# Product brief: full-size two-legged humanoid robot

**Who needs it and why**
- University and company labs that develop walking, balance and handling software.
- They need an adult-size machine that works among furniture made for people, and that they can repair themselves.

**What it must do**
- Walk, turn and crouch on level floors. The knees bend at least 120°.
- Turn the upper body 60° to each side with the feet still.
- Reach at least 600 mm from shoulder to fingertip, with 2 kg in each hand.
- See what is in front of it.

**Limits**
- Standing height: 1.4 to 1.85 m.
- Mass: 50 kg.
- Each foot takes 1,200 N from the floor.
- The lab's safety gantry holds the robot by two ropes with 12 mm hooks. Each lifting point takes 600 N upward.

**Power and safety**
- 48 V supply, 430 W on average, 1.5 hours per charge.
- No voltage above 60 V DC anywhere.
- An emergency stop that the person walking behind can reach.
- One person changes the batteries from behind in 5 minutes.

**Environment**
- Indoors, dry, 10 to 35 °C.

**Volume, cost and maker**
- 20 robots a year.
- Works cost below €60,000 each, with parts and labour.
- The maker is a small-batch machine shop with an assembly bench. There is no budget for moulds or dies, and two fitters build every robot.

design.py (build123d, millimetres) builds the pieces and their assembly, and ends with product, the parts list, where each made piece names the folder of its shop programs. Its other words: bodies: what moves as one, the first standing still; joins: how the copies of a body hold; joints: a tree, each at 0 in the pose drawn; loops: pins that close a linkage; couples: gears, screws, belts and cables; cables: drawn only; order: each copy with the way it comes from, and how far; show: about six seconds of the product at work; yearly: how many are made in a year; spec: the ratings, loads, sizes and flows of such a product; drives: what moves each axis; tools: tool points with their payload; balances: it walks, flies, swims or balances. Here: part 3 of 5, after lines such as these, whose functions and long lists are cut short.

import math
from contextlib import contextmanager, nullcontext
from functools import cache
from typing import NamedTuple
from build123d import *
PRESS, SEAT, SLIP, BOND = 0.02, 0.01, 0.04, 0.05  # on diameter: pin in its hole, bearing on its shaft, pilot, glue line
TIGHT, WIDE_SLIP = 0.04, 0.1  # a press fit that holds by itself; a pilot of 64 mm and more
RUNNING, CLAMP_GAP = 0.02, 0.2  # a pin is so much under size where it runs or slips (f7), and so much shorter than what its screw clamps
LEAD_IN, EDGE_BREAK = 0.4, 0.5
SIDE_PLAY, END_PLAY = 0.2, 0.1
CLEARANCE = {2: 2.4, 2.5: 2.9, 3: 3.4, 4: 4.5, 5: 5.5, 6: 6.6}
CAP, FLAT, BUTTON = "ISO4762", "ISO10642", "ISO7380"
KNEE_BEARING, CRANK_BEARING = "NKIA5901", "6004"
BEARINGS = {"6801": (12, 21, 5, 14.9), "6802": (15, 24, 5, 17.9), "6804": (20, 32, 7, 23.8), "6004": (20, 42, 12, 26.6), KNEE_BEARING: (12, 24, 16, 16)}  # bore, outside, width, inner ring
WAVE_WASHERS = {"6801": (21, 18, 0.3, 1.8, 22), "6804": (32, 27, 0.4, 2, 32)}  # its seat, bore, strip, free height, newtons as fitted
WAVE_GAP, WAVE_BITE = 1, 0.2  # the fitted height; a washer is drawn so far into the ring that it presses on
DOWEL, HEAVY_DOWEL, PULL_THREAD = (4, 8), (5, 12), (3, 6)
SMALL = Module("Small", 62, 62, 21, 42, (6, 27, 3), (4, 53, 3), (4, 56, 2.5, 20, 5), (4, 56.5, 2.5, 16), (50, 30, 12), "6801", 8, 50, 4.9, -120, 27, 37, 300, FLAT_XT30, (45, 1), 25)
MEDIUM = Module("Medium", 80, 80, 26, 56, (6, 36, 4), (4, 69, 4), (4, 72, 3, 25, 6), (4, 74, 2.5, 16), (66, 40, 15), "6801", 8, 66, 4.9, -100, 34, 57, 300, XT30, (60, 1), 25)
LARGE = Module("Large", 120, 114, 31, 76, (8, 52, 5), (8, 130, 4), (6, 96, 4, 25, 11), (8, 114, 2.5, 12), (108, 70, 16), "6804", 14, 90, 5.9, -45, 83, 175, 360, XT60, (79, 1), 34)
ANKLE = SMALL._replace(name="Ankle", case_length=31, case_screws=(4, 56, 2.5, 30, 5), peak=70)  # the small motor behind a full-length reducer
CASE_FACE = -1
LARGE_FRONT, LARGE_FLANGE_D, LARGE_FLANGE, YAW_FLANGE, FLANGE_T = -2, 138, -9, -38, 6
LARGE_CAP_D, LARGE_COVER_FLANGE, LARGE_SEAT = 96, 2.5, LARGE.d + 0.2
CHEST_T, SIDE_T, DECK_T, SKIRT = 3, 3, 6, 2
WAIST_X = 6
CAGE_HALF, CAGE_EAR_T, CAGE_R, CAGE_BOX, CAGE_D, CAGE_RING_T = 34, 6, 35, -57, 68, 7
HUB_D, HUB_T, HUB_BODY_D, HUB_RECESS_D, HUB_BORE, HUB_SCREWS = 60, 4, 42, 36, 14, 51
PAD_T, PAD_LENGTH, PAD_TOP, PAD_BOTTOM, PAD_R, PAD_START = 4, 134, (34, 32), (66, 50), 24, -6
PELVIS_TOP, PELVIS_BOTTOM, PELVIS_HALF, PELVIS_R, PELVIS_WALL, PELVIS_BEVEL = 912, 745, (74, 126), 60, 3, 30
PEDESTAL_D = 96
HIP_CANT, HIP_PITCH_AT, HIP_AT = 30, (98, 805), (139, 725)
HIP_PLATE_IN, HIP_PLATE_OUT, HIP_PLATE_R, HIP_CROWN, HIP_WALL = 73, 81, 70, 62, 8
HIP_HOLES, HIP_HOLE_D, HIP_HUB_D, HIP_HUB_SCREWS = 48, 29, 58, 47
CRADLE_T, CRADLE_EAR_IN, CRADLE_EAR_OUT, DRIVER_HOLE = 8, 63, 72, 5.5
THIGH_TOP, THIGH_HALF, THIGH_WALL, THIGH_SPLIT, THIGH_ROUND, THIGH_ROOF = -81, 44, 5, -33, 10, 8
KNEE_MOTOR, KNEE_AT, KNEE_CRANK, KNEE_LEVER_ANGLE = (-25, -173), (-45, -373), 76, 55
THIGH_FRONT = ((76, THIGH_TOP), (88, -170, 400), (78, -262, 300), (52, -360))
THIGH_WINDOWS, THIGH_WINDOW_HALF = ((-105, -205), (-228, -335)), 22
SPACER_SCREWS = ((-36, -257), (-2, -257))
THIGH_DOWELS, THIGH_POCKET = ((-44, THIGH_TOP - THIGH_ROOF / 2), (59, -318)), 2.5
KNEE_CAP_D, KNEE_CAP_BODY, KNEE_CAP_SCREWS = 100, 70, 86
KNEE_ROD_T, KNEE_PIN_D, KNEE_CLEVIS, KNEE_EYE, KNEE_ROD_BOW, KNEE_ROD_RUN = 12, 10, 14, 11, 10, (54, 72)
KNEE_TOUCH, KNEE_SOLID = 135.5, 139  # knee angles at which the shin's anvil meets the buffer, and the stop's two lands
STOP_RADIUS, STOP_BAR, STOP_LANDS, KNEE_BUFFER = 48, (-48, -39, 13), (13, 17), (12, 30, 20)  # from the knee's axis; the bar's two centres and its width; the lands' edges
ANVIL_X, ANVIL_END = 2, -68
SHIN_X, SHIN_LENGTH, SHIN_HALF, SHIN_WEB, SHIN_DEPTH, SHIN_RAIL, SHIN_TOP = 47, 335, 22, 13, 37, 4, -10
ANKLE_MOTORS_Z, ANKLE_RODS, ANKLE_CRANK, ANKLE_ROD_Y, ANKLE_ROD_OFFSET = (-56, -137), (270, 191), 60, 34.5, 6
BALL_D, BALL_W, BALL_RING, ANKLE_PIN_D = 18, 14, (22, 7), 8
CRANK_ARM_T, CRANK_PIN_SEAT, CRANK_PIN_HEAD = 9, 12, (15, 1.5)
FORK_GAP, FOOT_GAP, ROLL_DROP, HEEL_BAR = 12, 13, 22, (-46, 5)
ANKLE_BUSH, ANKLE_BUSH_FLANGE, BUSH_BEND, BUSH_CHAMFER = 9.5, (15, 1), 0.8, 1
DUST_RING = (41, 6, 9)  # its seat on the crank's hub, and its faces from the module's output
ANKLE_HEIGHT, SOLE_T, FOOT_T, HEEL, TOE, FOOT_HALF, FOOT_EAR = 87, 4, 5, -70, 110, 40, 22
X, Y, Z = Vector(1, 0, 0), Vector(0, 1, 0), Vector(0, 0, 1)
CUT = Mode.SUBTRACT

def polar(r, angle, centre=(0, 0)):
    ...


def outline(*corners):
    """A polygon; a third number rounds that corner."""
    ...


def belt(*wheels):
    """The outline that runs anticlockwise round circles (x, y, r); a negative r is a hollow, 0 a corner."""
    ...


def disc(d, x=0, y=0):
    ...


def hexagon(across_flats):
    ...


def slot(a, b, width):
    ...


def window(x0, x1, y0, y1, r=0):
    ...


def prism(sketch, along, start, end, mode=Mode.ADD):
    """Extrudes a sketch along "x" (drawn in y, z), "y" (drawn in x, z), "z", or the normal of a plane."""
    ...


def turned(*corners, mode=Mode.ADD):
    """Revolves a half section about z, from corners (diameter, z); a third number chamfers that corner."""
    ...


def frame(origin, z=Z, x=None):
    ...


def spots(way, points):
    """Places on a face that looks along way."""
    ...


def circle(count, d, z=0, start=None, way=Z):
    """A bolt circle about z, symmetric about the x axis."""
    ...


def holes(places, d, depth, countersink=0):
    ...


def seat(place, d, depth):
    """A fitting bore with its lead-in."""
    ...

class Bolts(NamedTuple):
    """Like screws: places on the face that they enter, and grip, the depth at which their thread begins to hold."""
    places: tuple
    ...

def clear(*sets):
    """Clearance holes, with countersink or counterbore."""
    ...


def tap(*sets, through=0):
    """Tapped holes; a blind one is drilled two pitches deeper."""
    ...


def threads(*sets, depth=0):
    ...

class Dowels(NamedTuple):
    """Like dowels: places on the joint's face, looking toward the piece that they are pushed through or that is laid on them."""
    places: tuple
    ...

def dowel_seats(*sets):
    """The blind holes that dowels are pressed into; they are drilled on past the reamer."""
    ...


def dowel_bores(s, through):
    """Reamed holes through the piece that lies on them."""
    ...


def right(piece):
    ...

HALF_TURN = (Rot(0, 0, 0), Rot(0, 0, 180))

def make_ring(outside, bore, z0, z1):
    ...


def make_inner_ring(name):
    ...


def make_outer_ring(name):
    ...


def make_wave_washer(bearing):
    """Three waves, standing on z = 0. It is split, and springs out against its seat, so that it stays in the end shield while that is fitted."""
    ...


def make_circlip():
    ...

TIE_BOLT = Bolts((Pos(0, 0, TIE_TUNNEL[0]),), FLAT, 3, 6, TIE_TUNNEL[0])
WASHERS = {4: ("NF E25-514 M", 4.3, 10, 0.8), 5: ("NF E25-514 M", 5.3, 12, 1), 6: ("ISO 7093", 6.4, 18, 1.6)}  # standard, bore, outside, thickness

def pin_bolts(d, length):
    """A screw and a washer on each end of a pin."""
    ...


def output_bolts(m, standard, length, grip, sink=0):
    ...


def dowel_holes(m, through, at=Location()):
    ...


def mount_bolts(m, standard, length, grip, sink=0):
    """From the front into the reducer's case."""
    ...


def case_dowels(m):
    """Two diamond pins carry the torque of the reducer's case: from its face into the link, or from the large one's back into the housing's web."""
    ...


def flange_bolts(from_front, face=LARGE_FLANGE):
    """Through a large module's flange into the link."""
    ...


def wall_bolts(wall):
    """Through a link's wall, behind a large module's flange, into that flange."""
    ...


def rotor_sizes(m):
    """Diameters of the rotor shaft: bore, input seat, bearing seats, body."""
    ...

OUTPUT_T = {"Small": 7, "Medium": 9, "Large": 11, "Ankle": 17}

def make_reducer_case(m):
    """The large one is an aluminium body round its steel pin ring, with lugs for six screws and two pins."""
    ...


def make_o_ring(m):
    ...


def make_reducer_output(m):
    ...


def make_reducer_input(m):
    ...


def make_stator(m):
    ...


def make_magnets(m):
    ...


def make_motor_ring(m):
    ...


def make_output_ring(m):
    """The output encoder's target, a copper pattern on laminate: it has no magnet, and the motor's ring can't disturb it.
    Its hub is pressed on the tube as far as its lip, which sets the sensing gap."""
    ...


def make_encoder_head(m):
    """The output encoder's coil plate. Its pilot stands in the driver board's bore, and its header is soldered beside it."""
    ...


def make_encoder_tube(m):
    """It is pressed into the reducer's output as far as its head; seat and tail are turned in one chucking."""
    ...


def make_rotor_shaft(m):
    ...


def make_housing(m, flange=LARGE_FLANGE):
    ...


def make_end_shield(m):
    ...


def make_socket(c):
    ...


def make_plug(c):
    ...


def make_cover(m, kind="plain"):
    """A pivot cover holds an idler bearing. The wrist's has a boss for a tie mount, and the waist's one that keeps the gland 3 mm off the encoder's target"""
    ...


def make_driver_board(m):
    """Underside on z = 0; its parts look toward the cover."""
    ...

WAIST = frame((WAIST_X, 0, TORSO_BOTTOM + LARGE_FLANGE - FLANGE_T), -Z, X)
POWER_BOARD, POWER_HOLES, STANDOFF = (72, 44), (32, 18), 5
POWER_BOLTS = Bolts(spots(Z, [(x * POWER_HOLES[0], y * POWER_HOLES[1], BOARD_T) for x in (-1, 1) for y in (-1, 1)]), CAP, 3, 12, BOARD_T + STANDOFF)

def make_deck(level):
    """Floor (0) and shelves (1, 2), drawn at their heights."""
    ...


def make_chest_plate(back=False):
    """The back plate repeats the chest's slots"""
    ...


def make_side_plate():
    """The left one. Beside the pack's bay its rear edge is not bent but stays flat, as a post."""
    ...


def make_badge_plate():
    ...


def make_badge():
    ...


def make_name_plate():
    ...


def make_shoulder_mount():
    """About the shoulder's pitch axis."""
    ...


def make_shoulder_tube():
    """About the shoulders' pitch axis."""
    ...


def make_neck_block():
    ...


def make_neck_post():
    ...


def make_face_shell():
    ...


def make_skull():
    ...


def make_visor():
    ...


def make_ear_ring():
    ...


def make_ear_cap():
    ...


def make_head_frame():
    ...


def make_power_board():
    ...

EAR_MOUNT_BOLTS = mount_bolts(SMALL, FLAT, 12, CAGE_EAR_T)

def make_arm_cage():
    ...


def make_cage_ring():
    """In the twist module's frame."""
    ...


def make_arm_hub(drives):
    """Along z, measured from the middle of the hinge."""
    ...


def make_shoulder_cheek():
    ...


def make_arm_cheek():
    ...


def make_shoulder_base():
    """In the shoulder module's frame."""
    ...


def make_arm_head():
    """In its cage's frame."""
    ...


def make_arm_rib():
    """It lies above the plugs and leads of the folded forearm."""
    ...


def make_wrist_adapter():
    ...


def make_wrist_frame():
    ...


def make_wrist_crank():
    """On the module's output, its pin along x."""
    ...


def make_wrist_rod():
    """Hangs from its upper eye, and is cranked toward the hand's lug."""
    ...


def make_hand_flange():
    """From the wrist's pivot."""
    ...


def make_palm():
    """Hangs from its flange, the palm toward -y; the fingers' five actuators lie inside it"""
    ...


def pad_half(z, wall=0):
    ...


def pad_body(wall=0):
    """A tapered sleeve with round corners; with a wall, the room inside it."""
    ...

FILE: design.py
@cache
def make_hand_pad():
    """One foam sheet, wrapped round the hand; its seam is at the back."""
    with BuildPart() as form:
        add(pad_body())
        prism(window(-200, 200, -200, 200), "z", -PAD_LENGTH, PAD_START, Mode.INTERSECT)
        prism(window(-200, 0, -0.3, 0.3), "z", -PAD_LENGTH, 0, CUT)
    with BuildPart() as pad:
        add(Solid.thicken(Shell([f for f in form.faces() if 0.05 < f.normal_at().Z < 0.9]), -PAD_T))
    return pad.part


@cache
def make_cable_tie():
    with BuildPart() as tie:
        add(pad_body(-1.2))
        add(pad_body(), mode=CUT)
        prism(window(-200, 200, -200, 200), "z", -26, -21, Mode.INTERSECT)
        x, y = pad_half(-23.5, -0.6)
        prism(window(-4, 4, -27, -20, 1), "y", y + 0.1, y + 5)  # its head, on the back of the hand
        prism(window(0, 55, -26, -21, 2), "y", y + 3.2, y + 4.4)
    return tie.part


# ======== Pelvis and hips

HIP_AXIS = Vector(0, *polar(1, -HIP_CANT))
HIP_UP = Vector(0, *polar(1, 90 - HIP_CANT))
HIP_MODULE = frame((0, *HIP_PITCH_AT), HIP_AXIS, HIP_UP)
LID_Z, LID_RIM_Z = PELVIS_TOP - DECK_T, PELVIS_TOP - 10
LID_BOLTS = Bolts(tuple(frame((x * PELVIS_HALF[0], y, (PELVIS_TOP + LID_RIM_Z) / 2), X * x) for x in (-1, 1) for y in (-54, -18, 18, 54)), FLAT, 3, 10, PELVIS_WALL)
WAIST_BOLTS = output_bolts(LARGE, CAP, 55, WAIST.position.Z - LID_Z)
TRAY_FACE, TRAY_HEIGHT = -112, 47
LEG_BOARD_AT = frame((0, TRAY_FACE - STANDOFF, PELVIS_TOP + TRAY_HEIGHT / 2), -Y, X)
TRAY_BOARD_BOLTS = POWER_BOLTS._replace(length=10)
TRAY_BOLTS = Bolts(spots(Z, [(x, -84, PELVIS_TOP + 3) for x in (-42, 42)]), CAP, 3, 8, 3)
PEDESTAL_HEIGHT = WAIST.position.Z - PELVIS_TOP
ON_WAIST = Pos(-WAIST_X, 0, 0) * WAIST
FEED_TIE = frame((0, -48, LID_Z), -Z, -Y)  # under the lid: the waist's leads twist between this tie and the gland


def pelvis_plan(inset=0):
    x, y = PELVIS_HALF
    return window(inset - x, x - inset, inset - y, y - inset, PELVIS_R - inset)


@cache
def make_pelvis():
    """About the waist's axis. Its back repeats its front"""
    x, y = PELVIS_HALF
    inner = x - PELVIS_WALL - 2
    with BuildPart() as pelvis:
        prism(pelvis_plan(), "z", PELVIS_BOTTOM, PELVIS_TOP)
        chin = PELVIS_BOTTOM + (x - 32) * math.tan(math.radians(PELVIS_BEVEL))
        prism(outline((-x, PELVIS_TOP), (-x, chin), (-32, PELVIS_BOTTOM), (32, PELVIS_BOTTOM), (x, chin), (x, PELVIS_TOP)), "y", -y, y, Mode.INTERSECT)
        prism(pelvis_plan(PELVIS_WALL), "z", LID_RIM_Z, PELVIS_TOP, CUT)
        prism(pelvis_plan(PELVIS_WALL + 2), "z", LID_Z - 20, LID_Z, CUT)
        prism(outline(*[(a * u, b * v, r) for a, b, order in ((1, 1, 1), (-1, 1, -1), (-1, -1, 1), (1, -1, -1)) for u, v, r in ((inner, 78, 30), (58, 98, 12))[::order]]), "z", 862, LID_Z, CUT)
        for half, floor, r in ((82, 836, 30), (68, 810, 14)):
            prism(window(-inner, inner, -half, half, r), "z", floor, LID_Z, CUT)
        prism(window(-inner, inner, -40, 40, 14), "z", PELVIS_BOTTOM, 810, CUT)
        for turn in HALF_TURN:
            face = Plane(turn * HIP_MODULE * Pos(0, 0, LARGE_FLANGE - FLANGE_T))
            prism(window(-200, 200, -200, 200), face, 0, 100, CUT)
            seat(face.location, LARGE_SEAT, 70)
            tap(flange_bolts(True).at(turn * HIP_MODULE))
        for way in (-1, 1):
            for y0, y1, z0, z1 in ((22, 72, 826, 888), (-72, -22, 826, 888), (-34, 34, 779, 798)):
                prism(window(y0, y1, z0, z1, 4.5), "x", way * (x - 20), way * x, CUT)
        holes(spots(X, [(x, y, z) for y in (-12, 12) for z in (826, 890)]), 3.4, PELVIS_WALL + 2)
        clear(LID_BOLTS)
    return pelvis.part


@cache
def make_pelvis_lid():
    with BuildPart() as lid:
        prism(pelvis_plan(PELVIS_WALL + 0.05), "z", LID_RIM_Z, PELVIS_TOP)
        prism(pelvis_plan(PELVIS_WALL + 11), "z", LID_RIM_Z, LID_Z, CUT)
        prism(outline((-52, 62, 8), (52, 62, 8), (24, 106, 12), (-24, 106, 12)), "z", LID_Z, PELVIS_TOP, CUT)
        prism(window(-30, 30, -104, -70, 8), "z", LID_Z, PELVIS_TOP, CUT)
        for x in (-1, 1):
            prism(window(x * 42, x * 59, -56, 54, 6.5), "z", LID_Z, PELVIS_TOP, CUT)
        seat(frame((0, 0, PELVIS_TOP)), 36, DECK_T)
        clear(WAIST_BOLTS.at(ON_WAIST))
        tap(LID_BOLTS)
        tap(TRAY_BOLTS, TIE_BOLT.at(FEED_TIE), through=DECK_T)
    return lid.part


@cache
def make_board_tray():
    """Carries the legs' power board and gathers its leads."""
    top = PELVIS_TOP + TRAY_HEIGHT
    plan = lambda wall: outline((wall - 68, -62 - wall, 6), (wall - 62, wall / 2 - 92, 20), (-38 + wall / 2, TRAY_FACE + 2 * wall, 6), (38 - wall / 2, TRAY_FACE + 2 * wall, 6), (62 - wall, wall / 2 - 92, 20), (68 - wall, -62 - wall, 6))
    with BuildPart() as tray:
        prism(plan(0), "z", PELVIS_TOP, top)
        prism(plan(3), "z", PELVIS_TOP + 3, top, CUT)
        prism(window(-26, 26, -104, -72, 8), "z", PELVIS_TOP, top, CUT)
        for x in (-1, 1):
            prism(window(-92, -70, PELVIS_TOP + 9, top - 7, 8), "x", x * 52, x * 72, CUT)
            heads = spots((x * 20, -24, 0), [(x * 47, TRAY_FACE + 7.5, z) for z in (PELVIS_TOP + 9, top - 15)])
            holes(heads, 6.5, 0.6)
            for head in heads:
                prism(hexagon(2.5), Plane(head), -1.8, 0, CUT)
        holes([LEG_BOARD_AT * Pos(0, 0, -STANDOFF)], 16, 8)
        holes(TRAY_BOARD_BOLTS.at(LEG_BOARD_AT).mouths(), 4, 5)
        clear(TRAY_BOLTS)
    return tray.part


@cache
def make_pedestal():
    """On the waist module's output."""
    height = PEDESTAL_HEIGHT
    with BuildPart() as pedestal:
        turned((40, 0), (LARGE.output_d, 0, LEAD_IN), (LARGE.output_d, 3), (PEDESTAL_D, 3, 1), (PEDESTAL_D, height, 1), (36 - SLIP, height), (36 - SLIP, height + 3, LEAD_IN), (30, height + 3), (30, height - 4), (40, height - 4))
        holes(WAIST_BOLTS.places, CLEARANCE[WAIST_BOLTS.m], WAIST_BOLTS.grip)
        dowel_holes(LARGE, height)
        prism(disc(PEDESTAL_D - 4) - disc(62), "z", 6, height, CUT)
    return pedestal.part


# Bracket, cradle and thigh are drawn from the hip's centre.
ON_BRACKET = Pos(0, -HIP_AT[0], -HIP_AT[1]) * HIP_MODULE
BRACKET_BOLTS = output_bolts(LARGE, CAP, 16, HIP_WALL)
ROLL_MODULE = frame((-CRADLE_EAR_OUT, 0, 0), X, Z)
YAW_MODULE = frame((0, 0, THIGH_TOP), -Z, X)
HIP_HUB = frame((0, 0, 0), X, Z)
HIP_HUB_BOLTS = Bolts(circle(8, HIP_HUB_SCREWS, HIP_PLATE_OUT + 0.5, 0), FLAT, 3, 8, 3.5)
CRADLE_BOLTS = output_bolts(LARGE, FLAT, 18, CRADLE_EAR_OUT - CRADLE_EAR_IN)
CRADLE_BOLTS = CRADLE_BOLTS._replace(places=tuple(p for p in CRADLE_BOLTS.places if p.position.X > -20))
CRADLE_DRIVER = [tuple(p.position)[1:] for p in CRADLE_BOLTS.at(ROLL_MODULE).places]  # where a straight driver comes through the front plate, under the hub


@cache
def make_hip_bracket():
    face = ON_BRACKET.position
    across = Plane(face, x_dir=X, z_dir=-HIP_AXIS)  # x forward, y up the flange, z into the pelvis
    edge = lambda up, out=0: tuple(face + HIP_UP * up + HIP_AXIS * out)[1:]
    arch = lambda half, top, front, rear: outline((-half, -150), (half, -150), (half, top, front), (-half, top, rear))
    with BuildPart() as bracket:
        prism(belt((0, 0, HIP_PLATE_R), (*edge(HIP_CROWN - 10, 40), 12), (*edge(HIP_CROWN + 2), 0), (*edge(-HIP_CROWN), 0)), "x", -HIP_PLATE_OUT, HIP_PLATE_OUT)
        prism(arch(HIP_PLATE_OUT, HIP_CROWN, 68, 42), across, -160, 0, Mode.INTERSECT)
        prism(arch(HIP_PLATE_IN, HIP_CROWN - 6, 62, 36), across, -160, -HIP_WALL, CUT)
        holes([ON_BRACKET * Pos(0, 0, HIP_WALL)], 30, HIP_WALL)
        clear(BRACKET_BOLTS.at(ON_BRACKET))
        dowel_holes(LARGE, HIP_WALL, ON_BRACKET)
        seat(frame((-HIP_PLATE_OUT, 0, 0), -X), LARGE_SEAT, HIP_PLATE_OUT - HIP_PLATE_IN)
        tap(flange_bolts(False).at(ROLL_MODULE), through=HIP_WALL)
        front = lambda y, z: frame((HIP_PLATE_OUT, y, z), X)
        holes([front(*polar(HIP_HOLES, -45 * k)) for k in range(5)], HIP_HOLE_D, HIP_WALL, HIP_HOLE_D + 3)
        holes([front(0, 0)], HIP_HUB_D + 0.6, 3)
        seat(frame((HIP_PLATE_OUT - 3, 0, 0), X), 36, HIP_WALL - 3)
        tap(HIP_HUB_BOLTS.at(HIP_HUB), through=HIP_WALL - 3)
        holes([front(*at) for at in CRADLE_DRIVER], DRIVER_HOLE, HIP_WALL)
        holes([front(*polar(HIP_PLATE_R - 7, a)) for a in (22.5, -22.5, -112.5, -202.5)], 3.4, 3)
    return bracket.part


@cache
def make_hip_hub():
    """Along z from the hip's centre."""
    spigot, _, width, shoulder = BEARINGS["6804"]
    face, end = HIP_PLATE_OUT + 0.5, CRADLE_EAR_OUT - width
    with BuildPart() as hub:
        turned((14, end), (spigot + SEAT, end, LEAD_IN), (spigot + SEAT, CRADLE_EAR_OUT), (round(shoulder), CRADLE_EAR_OUT), (round(shoulder), HIP_PLATE_IN), (36 - SLIP, HIP_PLATE_IN, LEAD_IN),
               (36 - SLIP, HIP_PLATE_OUT - 3), (HIP_HUB_D, HIP_PLATE_OUT - 3), (HIP_HUB_D, face, 0.5), (28, face, 0.8), (28, face - 4), (14, face - 4, 0.8))
        clear(HIP_HUB_BOLTS)
    return hub.part


@cache
def make_yaw_cradle():
    bottom = THIGH_TOP - YAW_FLANGE + FLANGE_T
    top = bottom + CRADLE_T
    with BuildPart() as cradle:
        ring, x = (0, 0, LARGE_FLANGE_D / 2), CRADLE_EAR_OUT
        prism(belt((x, -34, 0), (x, 34, 0), ring, (-x, 34, 0), (-x, -34, 0), ring), "z", bottom, top)
        prism(belt((0, 0, 34), (-34, top, 0), (34, top, 0)), "x", -CRADLE_EAR_OUT, -CRADLE_EAR_IN)
        low = sorted(at for at in CRADLE_DRIVER if at[1] < 0)
        prism(belt((0, 0, 22), (*low[0], 5.5), (-34, top, 0), (34, top, 0), (*low[1], 5.5)), "x", CRADLE_EAR_IN, CRADLE_EAR_OUT)
        holes(spots(X, [(CRADLE_EAR_OUT, *at) for at in low]), DRIVER_HOLE, CRADLE_EAR_OUT - CRADLE_EAR_IN)
        seat(frame((0, 0, bottom), -Z), LARGE_SEAT, CRADLE_T)
        seat(frame((CRADLE_EAR_OUT, 0, 0), X), BEARINGS["6804"][1] - SEAT, BEARINGS["6804"][2])
        prism(disc(28), "x", -CRADLE_EAR_OUT, CRADLE_EAR_OUT, CUT)
        clear(CRADLE_BOLTS.at(ROLL_MODULE))
        dowel_holes(LARGE, CRADLE_BOLTS.grip, ROLL_MODULE)
        tap(flange_bolts(True, YAW_FLANGE).at(YAW_MODULE), through=CRADLE_T)
    return cradle.part


# ======== Thigh

THIGH_INSIDE = THIGH_HALF - THIGH_WALL
KNEE_MODULE = frame((KNEE_MOTOR[0], THIGH_INSIDE + LARGE_FLANGE - FLANGE_T, KNEE_MOTOR[1]), -Y, Z)
THIGH_BOLTS = output_bolts(LARGE, FLAT, 16, THIGH_ROOF)

THIGH_SEAM_BOLTS = Bolts(spots(-Y, [(x, -THIGH_HALF, THIGH_TOP - THIGH_ROOF / 2) for x in (-58, -30, 30, 56)]), FLAT, 3, 20, THIGH_HALF + THIGH_SPLIT)
SPACER_BOLTS = Bolts(tuple(frame((x, y * THIGH_HALF, z), Y * y) for y in (1, -1) for x, z in SPACER_SCREWS), FLAT, 4, 12, THIGH_WALL)
KNEE_CAP = frame((KNEE_MOTOR[0], -THIGH_HALF, KNEE_MOTOR[1]), -Y, X)
KNEE_CAP_BOLTS = Bolts(circle(8, KNEE_CAP_SCREWS, 3), FLAT, 3, 8, 3)
KNEE_CRANK_BOLTS = output_bolts(LARGE, CAP, 16, 8)
KNEE_CRANK_BOLTS = KNEE_CRANK_BOLTS._replace(places=KNEE_CRANK_BOLTS.places[1:-1])
SEAM_DOWELS = Dowels(spots(-Y, [(x, THIGH_SPLIT, z) for x, z in THIGH_DOWELS]))
KNEE_SEAT = LARGE.d + SLIP  # a pilot that lines the module up with the cap's bearing; its finish pass is fitted to the housing with the wear offset
KNEE_ROD_LENGTH = math.dist(KNEE_MOTOR, KNEE_AT)
KNEE_STOP = Pos(KNEE_AT[0], 0, KNEE_AT[1]) * Rot(0, KNEE_TOUCH, 0)  # the frame of the folded shin, in which stop and buffer are drawn
SPACER_TIE = frame((-19, 30, SPACER_SCREWS[0][1] - 5), -Z, X)


def thigh_outline():
    kx, kz = KNEE_AT
    return outline((-72, THIGH_TOP), (-120, -172, 70), (-106, -222, 40), (-66, -296, 120), (kx - 13, kz - 14, 13), (kx + 14, kz - 14, 14), (14, -356, 14), *THIGH_FRONT[::-1])


def thigh_room():
    """Inside the roof and the front wall, which is thicker at its dowel."""
    front = [(p[0] - 6, *p[1:]) for p in THIGH_FRONT]
    return outline((-150, THIGH_TOP - THIGH_ROOF), (-150, -420), (39, -420), (55, -318, 100), *front[2:0:-1], (front[0][0] + 1.6, THIGH_TOP - THIGH_ROOF, 12))


def thigh_pocket():
    """Thins a side wall from inside, between the spacer and the knee's boss and round the stop's seat"""
    return outline((-70, -268, 7), (-60, -290, 7), (-30, -290, 12), (-30, -328, 7), (-53, -328, 7), (-51, -346, 7), (-24, -346, 7), (-20, -368, 7), (-1, -352, 7), (5, -268, 7))


def stop_seat():
    """Takes an end of the knee stop's bar"""
    *ends, width = STOP_BAR
    return slot(*[tuple((KNEE_STOP * Pos(x, 0, -STOP_RADIUS)).position)[::2] for x in ends], width + WIDE_SLIP)


def thigh_blank(y0, y1):
    """A slab of the thigh's outline, its front edge rounded on the outer face."""
    with BuildPart() as slab:
        prism(thigh_outline(), "y", y0, y1)
        face = slab.faces().sort_by(Axis.Y)[-1 if y1 > 0 else 0]
        fillet([e for e in face.edges() if e.center().X > THIGH_FRONT[3][0]], THIGH_ROUND)
    return slab.part


@cache
def make_thigh_frame():
    with BuildPart() as thigh:
        add(thigh_blank(THIGH_SPLIT, THIGH_HALF))
        prism(thigh_room(), "y", THIGH_SPLIT, THIGH_INSIDE, CUT)
        across = thigh.edges().filter_by(Axis.Y).filter_by(lambda e: abs(e.length - (THIGH_INSIDE - THIGH_SPLIT)) < 0.01)
        fillet([across.sort_by(Axis.X)[0], across.sort_by(Axis.Z)[0]], EDGE_BREAK)  # the open ends of the roof and the front wall
        prism(Pos(*THIGH_FRONT[3]) * outline((-1 - EDGE_BREAK, -1), (1, -1), (1, 1 + EDGE_BREAK)), "y", THIGH_SPLIT, THIGH_HALF, CUT)  # and that wall's outer corner
        seat(frame((KNEE_MOTOR[0], THIGH_INSIDE, KNEE_MOTOR[1]), -Y), KNEE_SEAT, THIGH_WALL)
        prism(slot((28, -264), (21, -328), 33), "y", THIGH_INSIDE, THIGH_HALF, CUT)
        for top, bottom in THIGH_WINDOWS:
            prism(window(-THIGH_WINDOW_HALF, THIGH_WINDOW_HALF, bottom, top, 5.5), "x", 40, 100, CUT)
        prism(disc(20), "z", THIGH_TOP - THIGH_ROOF, THIGH_TOP, CUT)
        seat(frame((KNEE_AT[0], THIGH_HALF, KNEE_AT[1]), Y), 12, THIGH_WALL)
        clear(THIGH_BOLTS.at(YAW_MODULE), wall_bolts(THIGH_WALL).at(KNEE_MODULE), SPACER_BOLTS)
        dowel_holes(LARGE, THIGH_ROOF, YAW_MODULE)
        tap(THIGH_SEAM_BOLTS)
        dowel_seats(SEAM_DOWELS)
        for pocket in (thigh_pocket(), stop_seat()):
            prism(pocket, "y", THIGH_INSIDE, THIGH_INSIDE + THIGH_POCKET, CUT)
    return thigh.part


@cache
def make_thigh_cheek():
    with BuildPart() as part:
        add(thigh_blank(-THIGH_HALF, THIGH_SPLIT))
        prism(thigh_room(), "y", -THIGH_INSIDE, THIGH_SPLIT, CUT)
        seat(KNEE_CAP, KNEE_CAP_BODY, THIGH_WALL)
        for opening in (outline((-66, -98, 4), (-71, -134, 4), (-30, -98, 4)), outline((-2, -98, 4), (-2, -116, 4), (30, -160, 4), (54, -160, 4), (60, -98, 4)), belt((38, -202, 19), (27, -318, 16))):
            prism(opening, "y", -THIGH_HALF, THIGH_SPLIT, CUT)
        seat(frame((KNEE_AT[0], -THIGH_HALF, KNEE_AT[1]), -Y), 12, THIGH_WALL)
        clear(THIGH_SEAM_BOLTS, SPACER_BOLTS)
        dowel_seats(SEAM_DOWELS.facing())
        rear = outline((-80, -126, 4), (-107, -174, 40), (-98, -219, 30), (-82, -247, 4), (-30, -247, 4), (-30, -226, 4), (-64, -212, 30), (-80, -184, 30))
        for pocket in (thigh_pocket(), stop_seat(), rear):
            prism(pocket, "y", -THIGH_INSIDE - THIGH_POCKET, -THIGH_INSIDE, CUT)
        tap(KNEE_CAP_BOLTS.at(KNEE_CAP), through=THIGH_WALL)
    return part.part


@cache
def make_thigh_spacer():
    """Its web lies behind the knee rod's sweep"""
    (rear, z), (front, _) = SPACER_SCREWS
    with BuildPart() as spacer:
        prism(window(rear - 8, front + 6, -THIGH_INSIDE, THIGH_INSIDE, 2), "z", z - 5, z + 5)
        prism(window(rear + 6, front + 20, -25, 25, 6), "z", z - 5, z + 5, CUT)
        tap(SPACER_BOLTS)
        tap(TIE_BOLT.at(SPACER_TIE, Pos(0, -2 * SPACER_TIE.position.Y, 0) * SPACER_TIE))  # a hole for each side of the robot
    return spacer.part


@cache
def make_knee_stop():
    """A bar from wall to wall, with a nose that holds the buffer between two lands. The bar's other side stops the shin's lever at 17 degrees of overstretch"""
    (front, rear, width), (inner, outer), (t, wide, _), z = STOP_BAR, STOP_LANDS, KNEE_BUFFER, -STOP_RADIUS
    land = lambda dz: (ANVIL_X + (z + dz) * math.tan(math.radians(KNEE_SOLID - KNEE_TOUCH)), z + dz)
    floor, end = ANVIL_X - t, THIGH_INSIDE + THIGH_POCKET
    half = lambda way: [(rear, z + way * width / 2), (rear + 8, z + way * width / 2, 8), (floor - 4, z + way * outer, 4), land(way * outer), land(way * inner), (floor, z + way * inner, 3)]
    with BuildPart() as stop:
        prism(slot((front, z), (rear, z), width), "y", -end, end)
        prism(outline(*half(-1), *half(1)[::-1]), "y", -wide / 2, wide / 2)
    return stop.part


@cache
def make_knee_buffer():
    """The anvil squeezes it by a quarter, which takes about 15 J"""
    t, wide, long = KNEE_BUFFER
    with BuildPart() as buffer:
        prism(window(ANVIL_X - t, ANVIL_X, -STOP_RADIUS - long / 2, -STOP_RADIUS + long / 2), "y", -wide / 2, wide / 2)
    return buffer.part


CAP_BEARING = -THIGH_WALL - 9  # inner face of the knee cap


@cache
def make_knee_cap():
    bearing_d, width = BEARINGS[CRANK_BEARING][1] + RUNNING, BEARINGS[CRANK_BEARING][2]  # the outer ring slides in it, as the reducer locates the crank
    with BuildPart() as cap:
        turned((0, CAP_BEARING + width + 1), (37, CAP_BEARING + width + 1), (37, CAP_BEARING + width), (bearing_d, CAP_BEARING + width), (bearing_d, CAP_BEARING, LEAD_IN),
               (50, CAP_BEARING, 0.5), (50, -THIGH_WALL), (KNEE_CAP_BODY - SLIP, -THIGH_WALL, LEAD_IN),
               (KNEE_CAP_BODY - SLIP, 0), (KNEE_CAP_D, 0), (KNEE_CAP_D, 3, 1), (0, 3))
        prism(disc(60) - window(-14, 14, -14, 14, 3), "z", 1, 3, CUT)
        prism(window(-9.5, 9.5, -9.5, 9.5, 4.2), "z", 1.5, 3, CUT)
        holes(circle(4, 31, 3), 2.4, 2)
        clear(KNEE_CAP_BOLTS)
    return cap.part


@cache
def make_knee_crank():
    """On the knee module's output, its pin along x."""
    middle = KNEE_MODULE.position.Y
    stub, _, width, shoulder = BEARINGS[CRANK_BEARING]
    bearing = middle + THIGH_HALF + CAP_BEARING
    gap = KNEE_ROD_T / 2 + SIDE_PLAY
    with BuildPart() as crank:
        prism(disc(66), "z", 0, KNEE_CRANK_BOLTS.grip)
        prism(belt((0, 0, 15), (KNEE_CRANK, 0, KNEE_EYE)), "z", KNEE_CRANK_BOLTS.grip, middle + KNEE_CLEVIS)
        prism(window(36, 120, -20, 20), "z", 0, middle - KNEE_CLEVIS, CUT)
        turned((0, middle), (round(shoulder), middle), (round(shoulder), bearing), (stub + SEAT, bearing), (stub + SEAT, bearing + width, LEAD_IN), (0, bearing + width))
        prism(window(12, 120, middle - gap, middle + gap, 5.5), "y", -20, 20, CUT)
        holes([frame((KNEE_CRANK, 0, middle + KNEE_CLEVIS))], KNEE_PIN_D, 2 * KNEE_CLEVIS, KNEE_PIN_D + 0.8)
        holes([frame((0, 0, bearing + width))], 12.5, bearing + width)
        clear(KNEE_CRANK_BOLTS)
        dowel_holes(LARGE, KNEE_CRANK_BOLTS.grip)
    return crank.part


def link(length, shape, t, bore):
    """A flat rod from its eye at the origin along x, about z = 0."""
    with BuildPart() as rod:
        prism(shape, "z", -t / 2, t / 2)
        for x in (0, length):
            seat(frame((x, 0, t / 2)), bore, t)
    return rod.part


@cache
def make_knee_rod():
    """Bowed forward, to pass the crank's hub at one end of the range and the knee's boss at the other"""
    length, back, front, blend = KNEE_ROD_LENGTH, KNEE_ROD_BOW - 8, KNEE_ROD_BOW + 8, 30
    upper, lower = KNEE_ROD_RUN[0], length - KNEE_ROD_RUN[1]
    shape = belt((0, 0, KNEE_EYE), (upper, blend - front, blend), (lower, blend - front, blend), (length, 0, KNEE_EYE), (lower, blend - back, -blend), (upper, blend - back, -blend))
    return link(length, shape, KNEE_ROD_T, KNEE_PIN_D + 2)


def make_bush(d, length):
    """As it is once pressed into its reamed eye (ISO 3547)."""
    return make_ring(d + 2 + PRESS, d + RUNNING, -length / 2, length / 2)


@cache
def make_flanged_bush():
    """From the face that its flange lies on."""
    (flange, t), bore, outside = ANKLE_BUSH_FLANGE, ANKLE_PIN_D + RUNNING, ANKLE_PIN_D + 2 + PRESS
    with BuildPart() as bush:
        turned((bore, t - ANKLE_BUSH), (outside, t - ANKLE_BUSH, 0.3), (outside, 0), (flange, 0), (flange, t), (bore, t, 0.3))
        fillet(bush.edges().filter_by(GeomType.CIRCLE).filter_by_position(Axis.Z, 0, 0).sort_by(SortBy.RADIUS)[0], BUSH_BEND)
    return bush.part


KNEE_GAP = SHIN_HALF - BEARINGS[KNEE_BEARING][2]  # half the room between the knee's two bearings


@cache
def make_knee_abutment():
    """The shoulder of both outer rings, pinned in the middle of the shin's bore"""
    outside = BEARINGS[KNEE_BEARING][1] - SLIP
    with BuildPart() as ring:
        turned((17, -KNEE_GAP), (outside, -KNEE_GAP, 0.3), (outside, KNEE_GAP, 0.3), (17, KNEE_GAP))
        holes([frame((-outside / 2, 0, 0), -X)], DOWEL[0], 5)
    return ring.part


@cache
def make_knee_spacer():
    """Between the inner rings"""
    with BuildPart() as spacer:
        turned((12.1, -KNEE_GAP, 0.3), (16, -KNEE_GAP), (16, KNEE_GAP), (12.1, KNEE_GAP, 0.3))
    return spacer.part


@cache
def make_knee_sleeve():
    with BuildPart() as sleeve:
        turned((12.1, SHIN_HALF), (15.5, SHIN_HALF), (15.5, SHIN_HALF + 1.5), (20, SHIN_HALF + 1.5, 0.5), (20, THIGH_INSIDE, 0.5), (12.1, THIGH_INSIDE, 0.3))
    return sleeve.part


# ======== Shin and foot

KNEE_LEVER = polar(KNEE_CRANK, KNEE_LEVER_ANGLE)
ANKLE_MODULES = [frame((SHIN_X, y * (SHIN_WEB - CAGE_EAR_T - CASE_FACE), z), Y * y, Z) for y, z in zip((1, -1), ANKLE_MOTORS_Z)]
ANKLE_OUT = ANKLE_MODULES[0].position.Y
CRANK_ARM = (ANKLE_ROD_Y + BALL_W / 2 - ANKLE_OUT, ANKLE_ROD_Y + BALL_W / 2 + CRANK_ARM_T - ANKLE_OUT)
ANKLE_CRANK_BOLTS = output_bolts(SMALL, CAP, 20, 14)
KNEE_BORE, KNEE_BOSS_R = BEARINGS[KNEE_BEARING][1] - SEAT, 17  # one bore, M6, for both rings
KNEE_BOSS_DROP = 3  # the boss is centred so far below its bore, to let the rod pass over it
KNEE_DOWEL = Dowels((frame((DOWEL[1] / 2 - KNEE_BOSS_R, 0, 0), -X),))
SHIN_TIE = frame((SHIN_X + 25, SHIN_HALF, SHIN_TOP - 3.5), Y, (1, 0, -1))


@cache
def make_shin():
    rear, front, ankle = SHIN_X - SHIN_DEPTH, SHIN_X + SHIN_DEPTH, -SHIN_LENGTH
    rail, taper, neck = SHIN_RAIL, -178, ankle + 40
    gap = KNEE_ROD_T / 2 + SIDE_PLAY
    with BuildPart() as shin:
        boss = (0, -KNEE_BOSS_DROP, KNEE_BOSS_R)
        prism(belt(boss, (rear - 12, -33, -12), (rear + 80, taper, 80), (SHIN_X - 118, neck, -100), (SHIN_X, ankle, 15), (SHIN_X + 118, neck, -100), (front - 80, taper, 80),
                   (front - 3, SHIN_TOP, 3), (front - 40, 27, 36), (*KNEE_LEVER, 14)), "y", -SHIN_HALF, SHIN_HALF)
        anvil = belt(boss, (ANVIL_X - 8, -28, -8), (ANVIL_X + 12, ANVIL_END, 12), (rear - 20, ANVIL_END - 27, -20), (rear, ANVIL_END - 32, 0), (rear + 10, ANVIL_END - 32, 0), (rear + 10, -KNEE_BOSS_DROP, 0))
        prism(anvil, "y", -KNEE_BUFFER[1] / 2, KNEE_BUFFER[1] / 2)  # meets the knee's stop
        channel = outline((rear + rail, SHIN_TOP - 7, 6), (rear + rail, taper - 10, 60), (SHIN_X - 13, neck - 6, 6), (SHIN_X + 13, neck - 6, 6), (front - rail, taper - 10, 60), (front - rail, SHIN_TOP - 7, 6))
        for y in (-1, 1):
            prism(channel, "y", y * SHIN_WEB, y * SHIN_HALF, CUT)
            prism(outline((18, SHIN_TOP, 4.5), (front - 7, SHIN_TOP, 4.5), (front - 12, 36, 20), (60, 49, 4.5), (25, 47, 4.5), (5, 21, 4.5), (18, 12, 10)), "y", y * (gap + 4), y * SHIN_HALF, CUT)
            prism(window(rear - 20, SHIN_X - 8, ankle + 25, ankle + 100, 8.5), "y", y * (SHIN_HALF - 3.5), y * SHIN_HALF, CUT)  # clears the rod when the foot is pointed and rolled
            prism(window(20, front - 9, SHIN_TOP, 11, 4.5), "y", y * 2.5, y * SHIN_HALF, CUT)
            seat(frame((0, y * SHIN_HALF, 0), Y * y), KNEE_BORE, SHIN_HALF)
        prism(outline((rear + 5, taper + 1, 6), (rear + 6.5, taper - 14, 60), (SHIN_X - 13, neck + 2, 6), (SHIN_X + 13, neck + 2, 6), (front - 6.5, taper - 14, 60), (front - 5, taper + 1, 6)), "y", -SHIN_HALF, SHIN_HALF, CUT)
        for place in ANKLE_MODULES:
            prism(window(-34, 34, rail - SHIN_DEPTH, SHIN_DEPTH - rail, 6), Plane(place), -ANKLE_OUT - SHIN_WEB, CASE_FACE - 3, CUT)
            seat(place * frame((0, 0, CASE_FACE - 3), -Z), SMALL.d + SLIP, 3)
            holes([place * Pos(0, 0, SHIN_WEB - ANKLE_OUT)], HUB_BODY_D + 3, CAGE_EAR_T)
            clear(EAR_MOUNT_BOLTS.at(place))
            dowel_bores(case_dowels(SMALL).at(place), CAGE_EAR_T)
        holes([frame((-KNEE_BOSS_R, 0, 0), -X)], DOWEL[0], 7)
        tap(TIE_BOLT.at(SHIN_TIE))
        holes(spots(X, [(front, y, SHIN_TOP - 18) for y in (-17, 17)]), 3.4, SHIN_RAIL + 1)
        prism(window(-gap, gap, 15, 120, 5.5), "x", -20, front, CUT)
        prism(window(-gap - 3, gap + 3, 14, 120, 4.2), "x", -20, -1, CUT)  # the rod passes here when the knee is on its stop
        prism(window(-FORK_GAP, FORK_GAP, ankle - 30, ankle + 20, 4.5), "x", rear, front, CUT)
        holes([frame((KNEE_LEVER[0], SHIN_HALF, KNEE_LEVER[1]), Y)], KNEE_PIN_D, 2 * SHIN_HALF, KNEE_PIN_D + 0.8)
        holes([frame((SHIN_X, SHIN_HALF, ankle), Y)], ANKLE_PIN_D, 2 * SHIN_HALF, ANKLE_PIN_D + 0.8)
    return shin.part


@cache
def make_ankle_crank():
    """On an ankle module's output, its pin along x."""
    inner, outer = CRANK_ARM
    with BuildPart() as crank:
        turned((HUB_BORE, 0), (DUST_RING[0], 0, LEAD_IN), (DUST_RING[0], DUST_RING[2]), (HUB_BODY_D, DUST_RING[2]), (HUB_BODY_D, inner), (HUB_BORE, inner))
        prism(belt((0, 0, 22), (ANKLE_CRANK, 0, 11)) - disc(HUB_BORE), "z", inner, outer)
        holes([frame((0, 0, outer))], 36, outer - ANKLE_CRANK_BOLTS.grip, 37)
        holes([frame((ANKLE_CRANK, 0, outer))], CRANK_PIN_SEAT, outer - inner, CRANK_PIN_SEAT + 0.8)
        clear(ANKLE_CRANK_BOLTS)
        dowel_holes(SMALL, ANKLE_CRANK_BOLTS.grip)
    return crank.part


@cache
def make_dust_ring():
    """On the ankle crank's hub, over the gap to the shin and the reducer's seal."""
    seat_d, low, high = DUST_RING
    with BuildPart() as ring:
        turned((seat_d + WIDE_SLIP, low), (HUB_D, low), (HUB_D, high, 0.5), (seat_d + WIDE_SLIP, high))
        holes(circle(6, HUB_SCREWS, high), 3.4, high - low)
    return ring.part


CRANK_PIN_BOLT = Bolts((frame((0, 0, -BALL_W - WASHERS[5][3]), -Z),), BUTTON, 5, 8, WASHERS[5][3])


@cache
def make_ankle_crank_pin():
    """From the crank's inner face: a head, a seat that is pressed into the crank, and a stem on which the screw clamps the ball against that seat."""
    (head, t), stem, seat_d, foot = CRANK_PIN_HEAD, ANKLE_PIN_D + SEAT, CRANK_PIN_SEAT + TIGHT, CLAMP_GAP - BALL_W
    with BuildPart() as pin:
        turned((0, foot), (stem, foot, 0.3), (stem, 0), (seat_d, 0, 0.3), (seat_d, CRANK_ARM_T), (head, CRANK_ARM_T), (head, CRANK_ARM_T + t, 0.5), (0, CRANK_ARM_T + t))
        tap(CRANK_PIN_BOLT)
    return pin.part


BALL_RING_SEAT = BALL_RING[0] - TIGHT  # an eye for a GEG10C (ISO 12240-1), about 22 R7, as only the press fit holds its ring


@cache
def make_ankle_rod(length, offset=0):
    """offset sets the bar back under its upper eye, to pass the lower module"""
    eye, side, blend, neck = 14, 36, 30, 27
    shape = belt((0, 0, eye), (neck + offset, offset - side, -blend), (length - neck, -side, -blend), (length, 0, eye), (length - neck, side, -blend), (neck, side + offset, -blend))
    return link(length, shape, BALL_RING[1], BALL_RING_SEAT)


@cache
def make_ball():
    with BuildPart() as ball:
        Sphere(BALL_D / 2)
        Cylinder(BALL_D / 2, BALL_W, mode=Mode.INTERSECT)
        Cylinder(ANKLE_PIN_D / 2, BALL_W, mode=CUT)
    return ball.part


@cache
def make_ball_ring():
    with BuildPart() as ring:
        Cylinder(BALL_RING[0] / 2, BALL_RING[1])
        Sphere(BALL_D / 2 + 0.04, mode=CUT)
    return ring.part


CROSS_HALF, CROSS_WIDE = (gap - ANKLE_BUSH_FLANGE[1] - END_PLAY for gap in (FOOT_GAP, FORK_GAP))
BUSH_MOUTHS = [mouth for way in (1, -1) for mouth in (frame((0, way * CROSS_WIDE, 0), Y * way), frame((way * CROSS_HALF, 0, -ROLL_DROP), X * way))]


@cache
def make_ankle_cross():
    """The flanges of its four bushes take the thrust; each mouth is chamfered for the bend under the flange."""
    half = CROSS_WIDE
    with BuildPart() as cross:
        prism(belt((0, 0, CROSS_HALF), (-CROSS_HALF, -ROLL_DROP - half, 0), (CROSS_HALF, -ROLL_DROP - half, 0)), "y", -half, half)
        prism(belt((0, -ROLL_DROP, half), (half, CROSS_HALF, 0), (-half, CROSS_HALF, 0)), "x", -CROSS_HALF, CROSS_HALF, Mode.INTERSECT)
        holes(BUSH_MOUTHS, ANKLE_PIN_D + 2, CROSS_HALF + 1, ANKLE_PIN_D + 2 + 2 * BUSH_CHAMFER)
    return cross.part


def foot_plan():
    return window(HEEL, TOE, -FOOT_HALF, FOOT_HALF, 5)


HEEL_BAR_D = 12


@cache
def make_foot():
    """From the ankle's pitch axis."""
    bottom = SOLE_T - ANKLE_HEIGHT
    deck, inner, hx, hz = bottom + FOOT_T, FOOT_GAP, *HEEL_BAR
    ridge = deck + 9
    with BuildPart() as foot:
        prism(outline((HEEL, bottom), (TOE, bottom), (TOE, deck), (46, ridge), (-54, ridge), (HEEL, deck)), "y", -FOOT_HALF, FOOT_HALF)
        prism(foot_plan(), "z", bottom, ridge, Mode.INTERSECT)
        prism(window(48, TOE + 10, -28, 28, 6.5), "z", deck, ridge, CUT)
        for y in (-1, 1):
            prism(window(-52, 43, y * 7.5, y * 30, 6.5), "z", bottom, ridge - 3.5, CUT)
            prism(window(y * (FOOT_HALF - 7), y * (FOOT_HALF + 1), deck, ridge + 1), "x", HEEL, TOE, CUT)
        add(foot_bracket(ridge))
        prism(window(-inner, inner, -ROLL_DROP - 17, 0, 4.5), "y", -20, 20, CUT)
        holes([frame((FOOT_EAR, 0, -ROLL_DROP), X)], ANKLE_PIN_D, 2 * FOOT_EAR, ANKLE_PIN_D + 0.8)
        holes([frame((-60, 0, -ROLL_DROP), -X)], 12.5, 60 - FOOT_EAR)
        seat(frame((hx, 10, hz), Y), HEEL_BAR_D, 20)
        holes(spots(-Z, [(x, 0, bottom) for x in (-20, -6, 8)]), 10.5, 36)  # the bracket is drilled hollow from below
        holes(spots(Z, [(x, y, deck + 3) for x in (HEEL + 6, TOE - 6) for y in (-36, 36)]), 3.4, FOOT_T + 3)
        holes(spots(Z, [(x, y, deck) for x, y in ((TOE - 8, 0), (62, -18), (62, 18))]), 3.4, FOOT_T)
    return foot.part


def foot_bracket(base):
    """The raised part: two ears for the cross, the rear one reaching up to the heel bar."""
    hx, hz = HEEL_BAR
    with BuildPart() as bracket:
        prism(belt((-53, base - 3, 0), (45, base - 3, 0), (45, base, 0), (FOOT_EAR + 20, base + 20, -20), (FOOT_EAR, 7 - ROLL_DROP, 0), (FOOT_EAR - 3, 10 - ROLL_DROP, 0),
                   (-18, 16 - ROLL_DROP, -6), (hx, hz, 11), (-51, base + 20, -20), (-53, base, 0)), "y", -10, 10)
    return bracket.part


@cache
def make_sole():
    with BuildPart() as sole:
        prism(foot_plan(), "z", -ANKLE_HEIGHT, SOLE_T - ANKLE_HEIGHT)
    return sole.part


HEEL_BAR_LENGTH = 2 * ANKLE_ROD_Y + BALL_W


@cache
def make_heel_bar():
    end, shoulder = HEEL_BAR_LENGTH / 2, ANKLE_ROD_Y - BALL_W / 2
    half = ((ANKLE_PIN_D + SEAT, end, 0.3), (ANKLE_PIN_D + SEAT, shoulder), (HEEL_BAR_D + TIGHT, shoulder, 0.8))
    with BuildPart() as bar:
        turned((0, end), *half, *[(d, -z, *c) for d, z, *c in half[::-1]], (0, -end))
        tap(pin_bolts(ANKLE_PIN_D, HEEL_BAR_LENGTH))
    return bar.part


# ======== The list of pieces

SILVER, BLACK, STEEL = "aluminium", "black anodised", "steel"
AL, AL7075, AL_SHEET, ALLOY_STEEL = "aluminium 6061-T6", "aluminium 7075-T6", "aluminium 5052-H32", "alloy steel 42CrMo4"
SHAPES, PIECES = {}, {}


def made(name, make, *sizes, material=AL, finish=SILVER, folder=None, **more):
    SHAPES[name] = lambda: make(*sizes)
    PIECES[name] = {"folder": folder or name.lower().replace(" ", "_"), "material": material, "finish": finish, **more}


def bought(name, sold_as, make, *sizes, **more):
    SHAPES[name] = lambda: make(*sizes)
    PIECES[name] = {"bought": sold_as, **more}


def make_right_hip_bracket():
    return right(make_hip_bracket())


def make_right_thigh_frame():
    return right(make_thigh_frame())


def make_right_thigh_cheek():
    return right(make_thigh_cheek())


def make_right_shin():
    return right(make_shin())


def make_right_arm_cage():
    return right(make_arm_cage())


def make_right_palm():
    return right(make_palm())


def make_right_side_plate():
    return right(make_side_plate())


REDUCERS = {  # as sold; grams of its case, output and input
    SMALL: ("flat strain wave reducer unit size 17, 120:1, lip seals, crossed roller output, 62 x 21, 27 N m mean, 37 repeated, 71 momentary", (140, 80, 40)),
    ANKLE: ("high-torque strain wave reducer unit size 17, 120:1, full-length cup, lip seals, crossed roller output, 62 x 31, 51 N m mean, 70 repeated, 112 momentary", (185, 105, 45)),
    MEDIUM: ("flat strain wave reducer unit size 20, 100:1, lip seals, crossed roller output, 80 x 26, 34 N m mean, 57 repeated, 95 momentary", (270, 160, 80)),
    LARGE: ("cycloidal reducer 45:1, two discs in 46 pins on 78, hollow eccentric input of 19 in its own bearings, aluminium body, lip seals, crossed roller output, 114 x 31, "
            "83 N m rated, 175 repeated", (240, 230, 170))}
for m, (reducer, grams) in REDUCERS.items():
    n = m.name
    made(f"{n} encoder tube", make_encoder_tube, m, finish=BLACK)
    bought(f"{n} reducer case", reducer, make_reducer_case, m, finish="blackened steel", grams=grams[0], threads=[] if m is LARGE else threads(mount_bolts(m, FLAT, 12, 0), depth=10))
    bought(f"{n} reducer output", reducer, make_reducer_output, m, finish=STEEL, grams=grams[1], threads=threads(output_bolts(m, CAP, 10, 0), depth=OUTPUT_T[n]))
    bought(f"{n} reducer input", reducer, make_reducer_input, m, finish=STEEL, grams=grams[2])
MOTORS = {  # as sold; grams of its stator and magnets
    SMALL: ("frameless brushless motor 50 x 12 with thermistor, 48 V, 0.3 N m rated, 0.95 peak, 6000 rpm", (70, 25)),
    MEDIUM: ("frameless brushless motor 66 x 15 with thermistor, 48 V, 0.6 N m rated, 1.9 peak, 5000 rpm", (150, 55)),
    LARGE: ("frameless brushless motor 108 x 16 with thermistor, 48 V, 2.2 N m rated, 7.5 peak, 2700 rpm", (325, 105))}
for m, (motor, motor_grams) in MOTORS.items():
    n, colour = m.name, SILVER if m is LARGE else BLACK
    made(f"{n} housing", make_housing, m, finish=colour)
    made(f"{n} end shield", make_end_shield, m, finish=colour)
    made(f"{n} cover", make_cover, m, finish=colour)
    made(f"{n} rotor shaft", make_rotor_shaft, m, material=ALLOY_STEEL, finish=STEEL)
    made(f"{n} driver board", make_driver_board, m, material="FR4", finish="green plastic")
    bought(f"{n} stator", motor, make_stator, m, finish="copper", grams=motor_grams[0])
    bought(f"{n} magnet rotor", motor, make_magnets, m, finish="blackened steel", grams=motor_grams[1])
    bought(f"{n} motor encoder ring", f"diametric encoder ring magnet {rotor_sizes(m)[2] + 7} x {rotor_sizes(m)[2]} x 2", make_motor_ring, m, finish=STEEL, grams=3)
    bought(f"{n} output encoder ring", f"target with hub of an inductive absolute ring encoder {m.encoder_d} x {m.tube_d}", make_output_ring, m, finish="green plastic", grams=2)
    bought(f"{n} output encoder head", f"coil plate of an inductive absolute ring encoder {m.encoder_d} x {m.tube_d}, 3.3 V, SPI", make_encoder_head, m, finish="green plastic", grams=2)
    bought(f"{n} O-ring", "ORING {}x{}".format(*m.o_ring), make_o_ring, m)
    c = m.connector
    bought(f"{c.name} connector", f"keyed socket {c.sold_as}", make_socket, c, finish="black plastic", grams=c.grams)
    bought(f"{c.name} plug", f"keyed plug {c.sold_as}", make_plug, c, finish="black plastic", grams=c.grams)
    if m is not MEDIUM:
        bought(f"{c.name} terminator", f"blanking plug with 120 ohm across CAN, {c.sold_as}", make_plug, c, finish="black plastic", grams=c.grams)
made("Yaw housing", make_housing, LARGE, YAW_FLANGE, finish=BLACK)
made("Waist cover", make_cover, LARGE, "waist")
made("Pivot cover", make_cover, SMALL, "pivot", finish=BLACK)
made("Wrist cover", make_cover, SMALL, "wrist", finish=BLACK)
for n, (outside, bore, t, free, newtons) in WAVE_WASHERS.items():
    bought(f"Wave washer {n}", f"split wave spring washer {outside} x {bore} x {t} that clings in its bore, three waves, {free} high when free, {newtons} N at {WAVE_GAP}", make_wave_washer, n,
           finish=STEEL, material="spring steel", flexible=True)
bought("Circlip", "circlip DIN 471 11 x 1", make_circlip, finish="blackened steel", material="spring steel", flexible=True)
for n in BEARINGS:
    for part, make, grams in (("inner", make_inner_ring, 11), ("outer", make_outer_ring, 29)):
        if n == KNEE_BEARING:
            bought(f"Bearing {n} {part} ring", f"combined needle and ball bearing {n}, 12 x 24 x 16, C3, 8.3 kN static", make, n, finish=STEEL, grams=grams)
        else:
            bought(f"Bearing {n} {part} ring", f"BEARING {n}", make, n)

made("Torso floor", make_deck, 0)
made("Lower shelf", make_deck, 1)
made("Upper shelf", make_deck, 2)
made("Chest plate", make_chest_plate, material=AL_SHEET)
made("Back plate", make_chest_plate, True, material=AL_SHEET)
made("Side plate", make_side_plate, material=AL_SHEET)
made("Right side plate", make_right_side_plate, material=AL_SHEET)
made("Badge plate", make_badge_plate, material=AL_SHEET)
made("Badge", make_badge, material="resin", finish="#d9a93a paint")
made("Name plate", make_name_plate, material="acrylic", finish="white plastic")
made("Shoulder mount", make_shoulder_mount)
made("Shoulder tube", make_shoulder_tube)
made("Neck block", make_neck_block)
made("Neck post", make_neck_post)
made("Head frame", make_head_frame, material=AL_SHEET)
made("Face shell", make_face_shell, material="PA12", finish="#07090d paint")
made("Skull shell", make_skull, material="PA12", finish="#07090d paint")
made("Visor", make_visor, material="resin", finish="#16406e clear plastic")  # clear resin with a tint that lets infrared through
made("Ear ring", make_ear_ring)
made("Ear cap", make_ear_cap, finish="polished aluminium")
made("Power board", make_power_board, material="FR4", finish="green plastic")
made("Leg power board", make_power_board, material="FR4", finish="black plastic")
made("Board tray", make_board_tray, material="PA12", finish="black plastic")
made("Shoulder base", make_shoulder_base)
made("Shoulder cheek", make_shoulder_cheek)
made("Arm cage", make_arm_cage)
made("Right arm cage", make_right_arm_cage)
made("Cage ring", make_cage_ring)
made("Drive hub", make_arm_hub, True)
made("Idler hub", make_arm_hub, False)
made("Arm head", make_arm_head)
made("Arm cheek", make_arm_cheek)
made("Arm rib", make_arm_rib)
made("Wrist adapter", make_wrist_adapter)
made("Wrist frame", make_wrist_frame)
made("Wrist crank", make_wrist_crank)
made("Wrist rod", make_wrist_rod, material=AL7075)
made("Hand flange", make_hand_flange, material=AL7075)
made("Hand pad", make_hand_pad, material="foam", finish="white foam")

made("Pelvis", make_pelvis)
made("Pelvis lid", make_pelvis_lid, material=AL7075)
made("Waist pedestal", make_pedestal)
made("Left hip bracket", make_hip_bracket, material=AL7075)
made("Right hip bracket", make_right_hip_bracket, material=AL7075)
made("Hip hub", make_hip_hub, material=AL7075)
made("Yaw cradle", make_yaw_cradle, material=AL7075)
made("Left thigh frame", make_thigh_frame, material=AL7075)
made("Right thigh frame", make_right_thigh_frame, material=AL7075)
made("Left thigh cheek", make_thigh_cheek, material=AL7075)
made("Right thigh cheek", make_right_thigh_cheek, material=AL7075)
made("Thigh spacer", make_thigh_spacer)
made("Knee stop", make_knee_stop, material=AL7075)
made("Knee cap", make_knee_cap)
made("Knee crank", make_knee_crank, material=AL7075)
made("Knee rod", make_knee_rod, material=AL7075)
made("Knee sleeve", make_knee_sleeve)
made("Knee abutment", make_knee_abutment)
made("Knee spacer", make_knee_spacer)
made("Left shin", make_shin, material=AL7075)
made("Right shin", make_right_shin, material=AL7075)
made("Ankle crank", make_ankle_crank, material=AL7075)
made("Dust ring", make_dust_ring)
made("Long ankle rod", make_ankle_rod, ANKLE_RODS[0], ANKLE_ROD_OFFSET, material=AL7075)
made("Short ankle rod", make_ankle_rod, ANKLE_RODS[1], material=AL7075)
made("Ankle cross", make_ankle_cross, material=AL7075)
made("Foot", make_foot, material=AL7075)
made("Sole", make_sole, material="rubber", finish="black rubber")
made("Heel bar", make_heel_bar, material=ALLOY_STEEL, finish=STEEL)
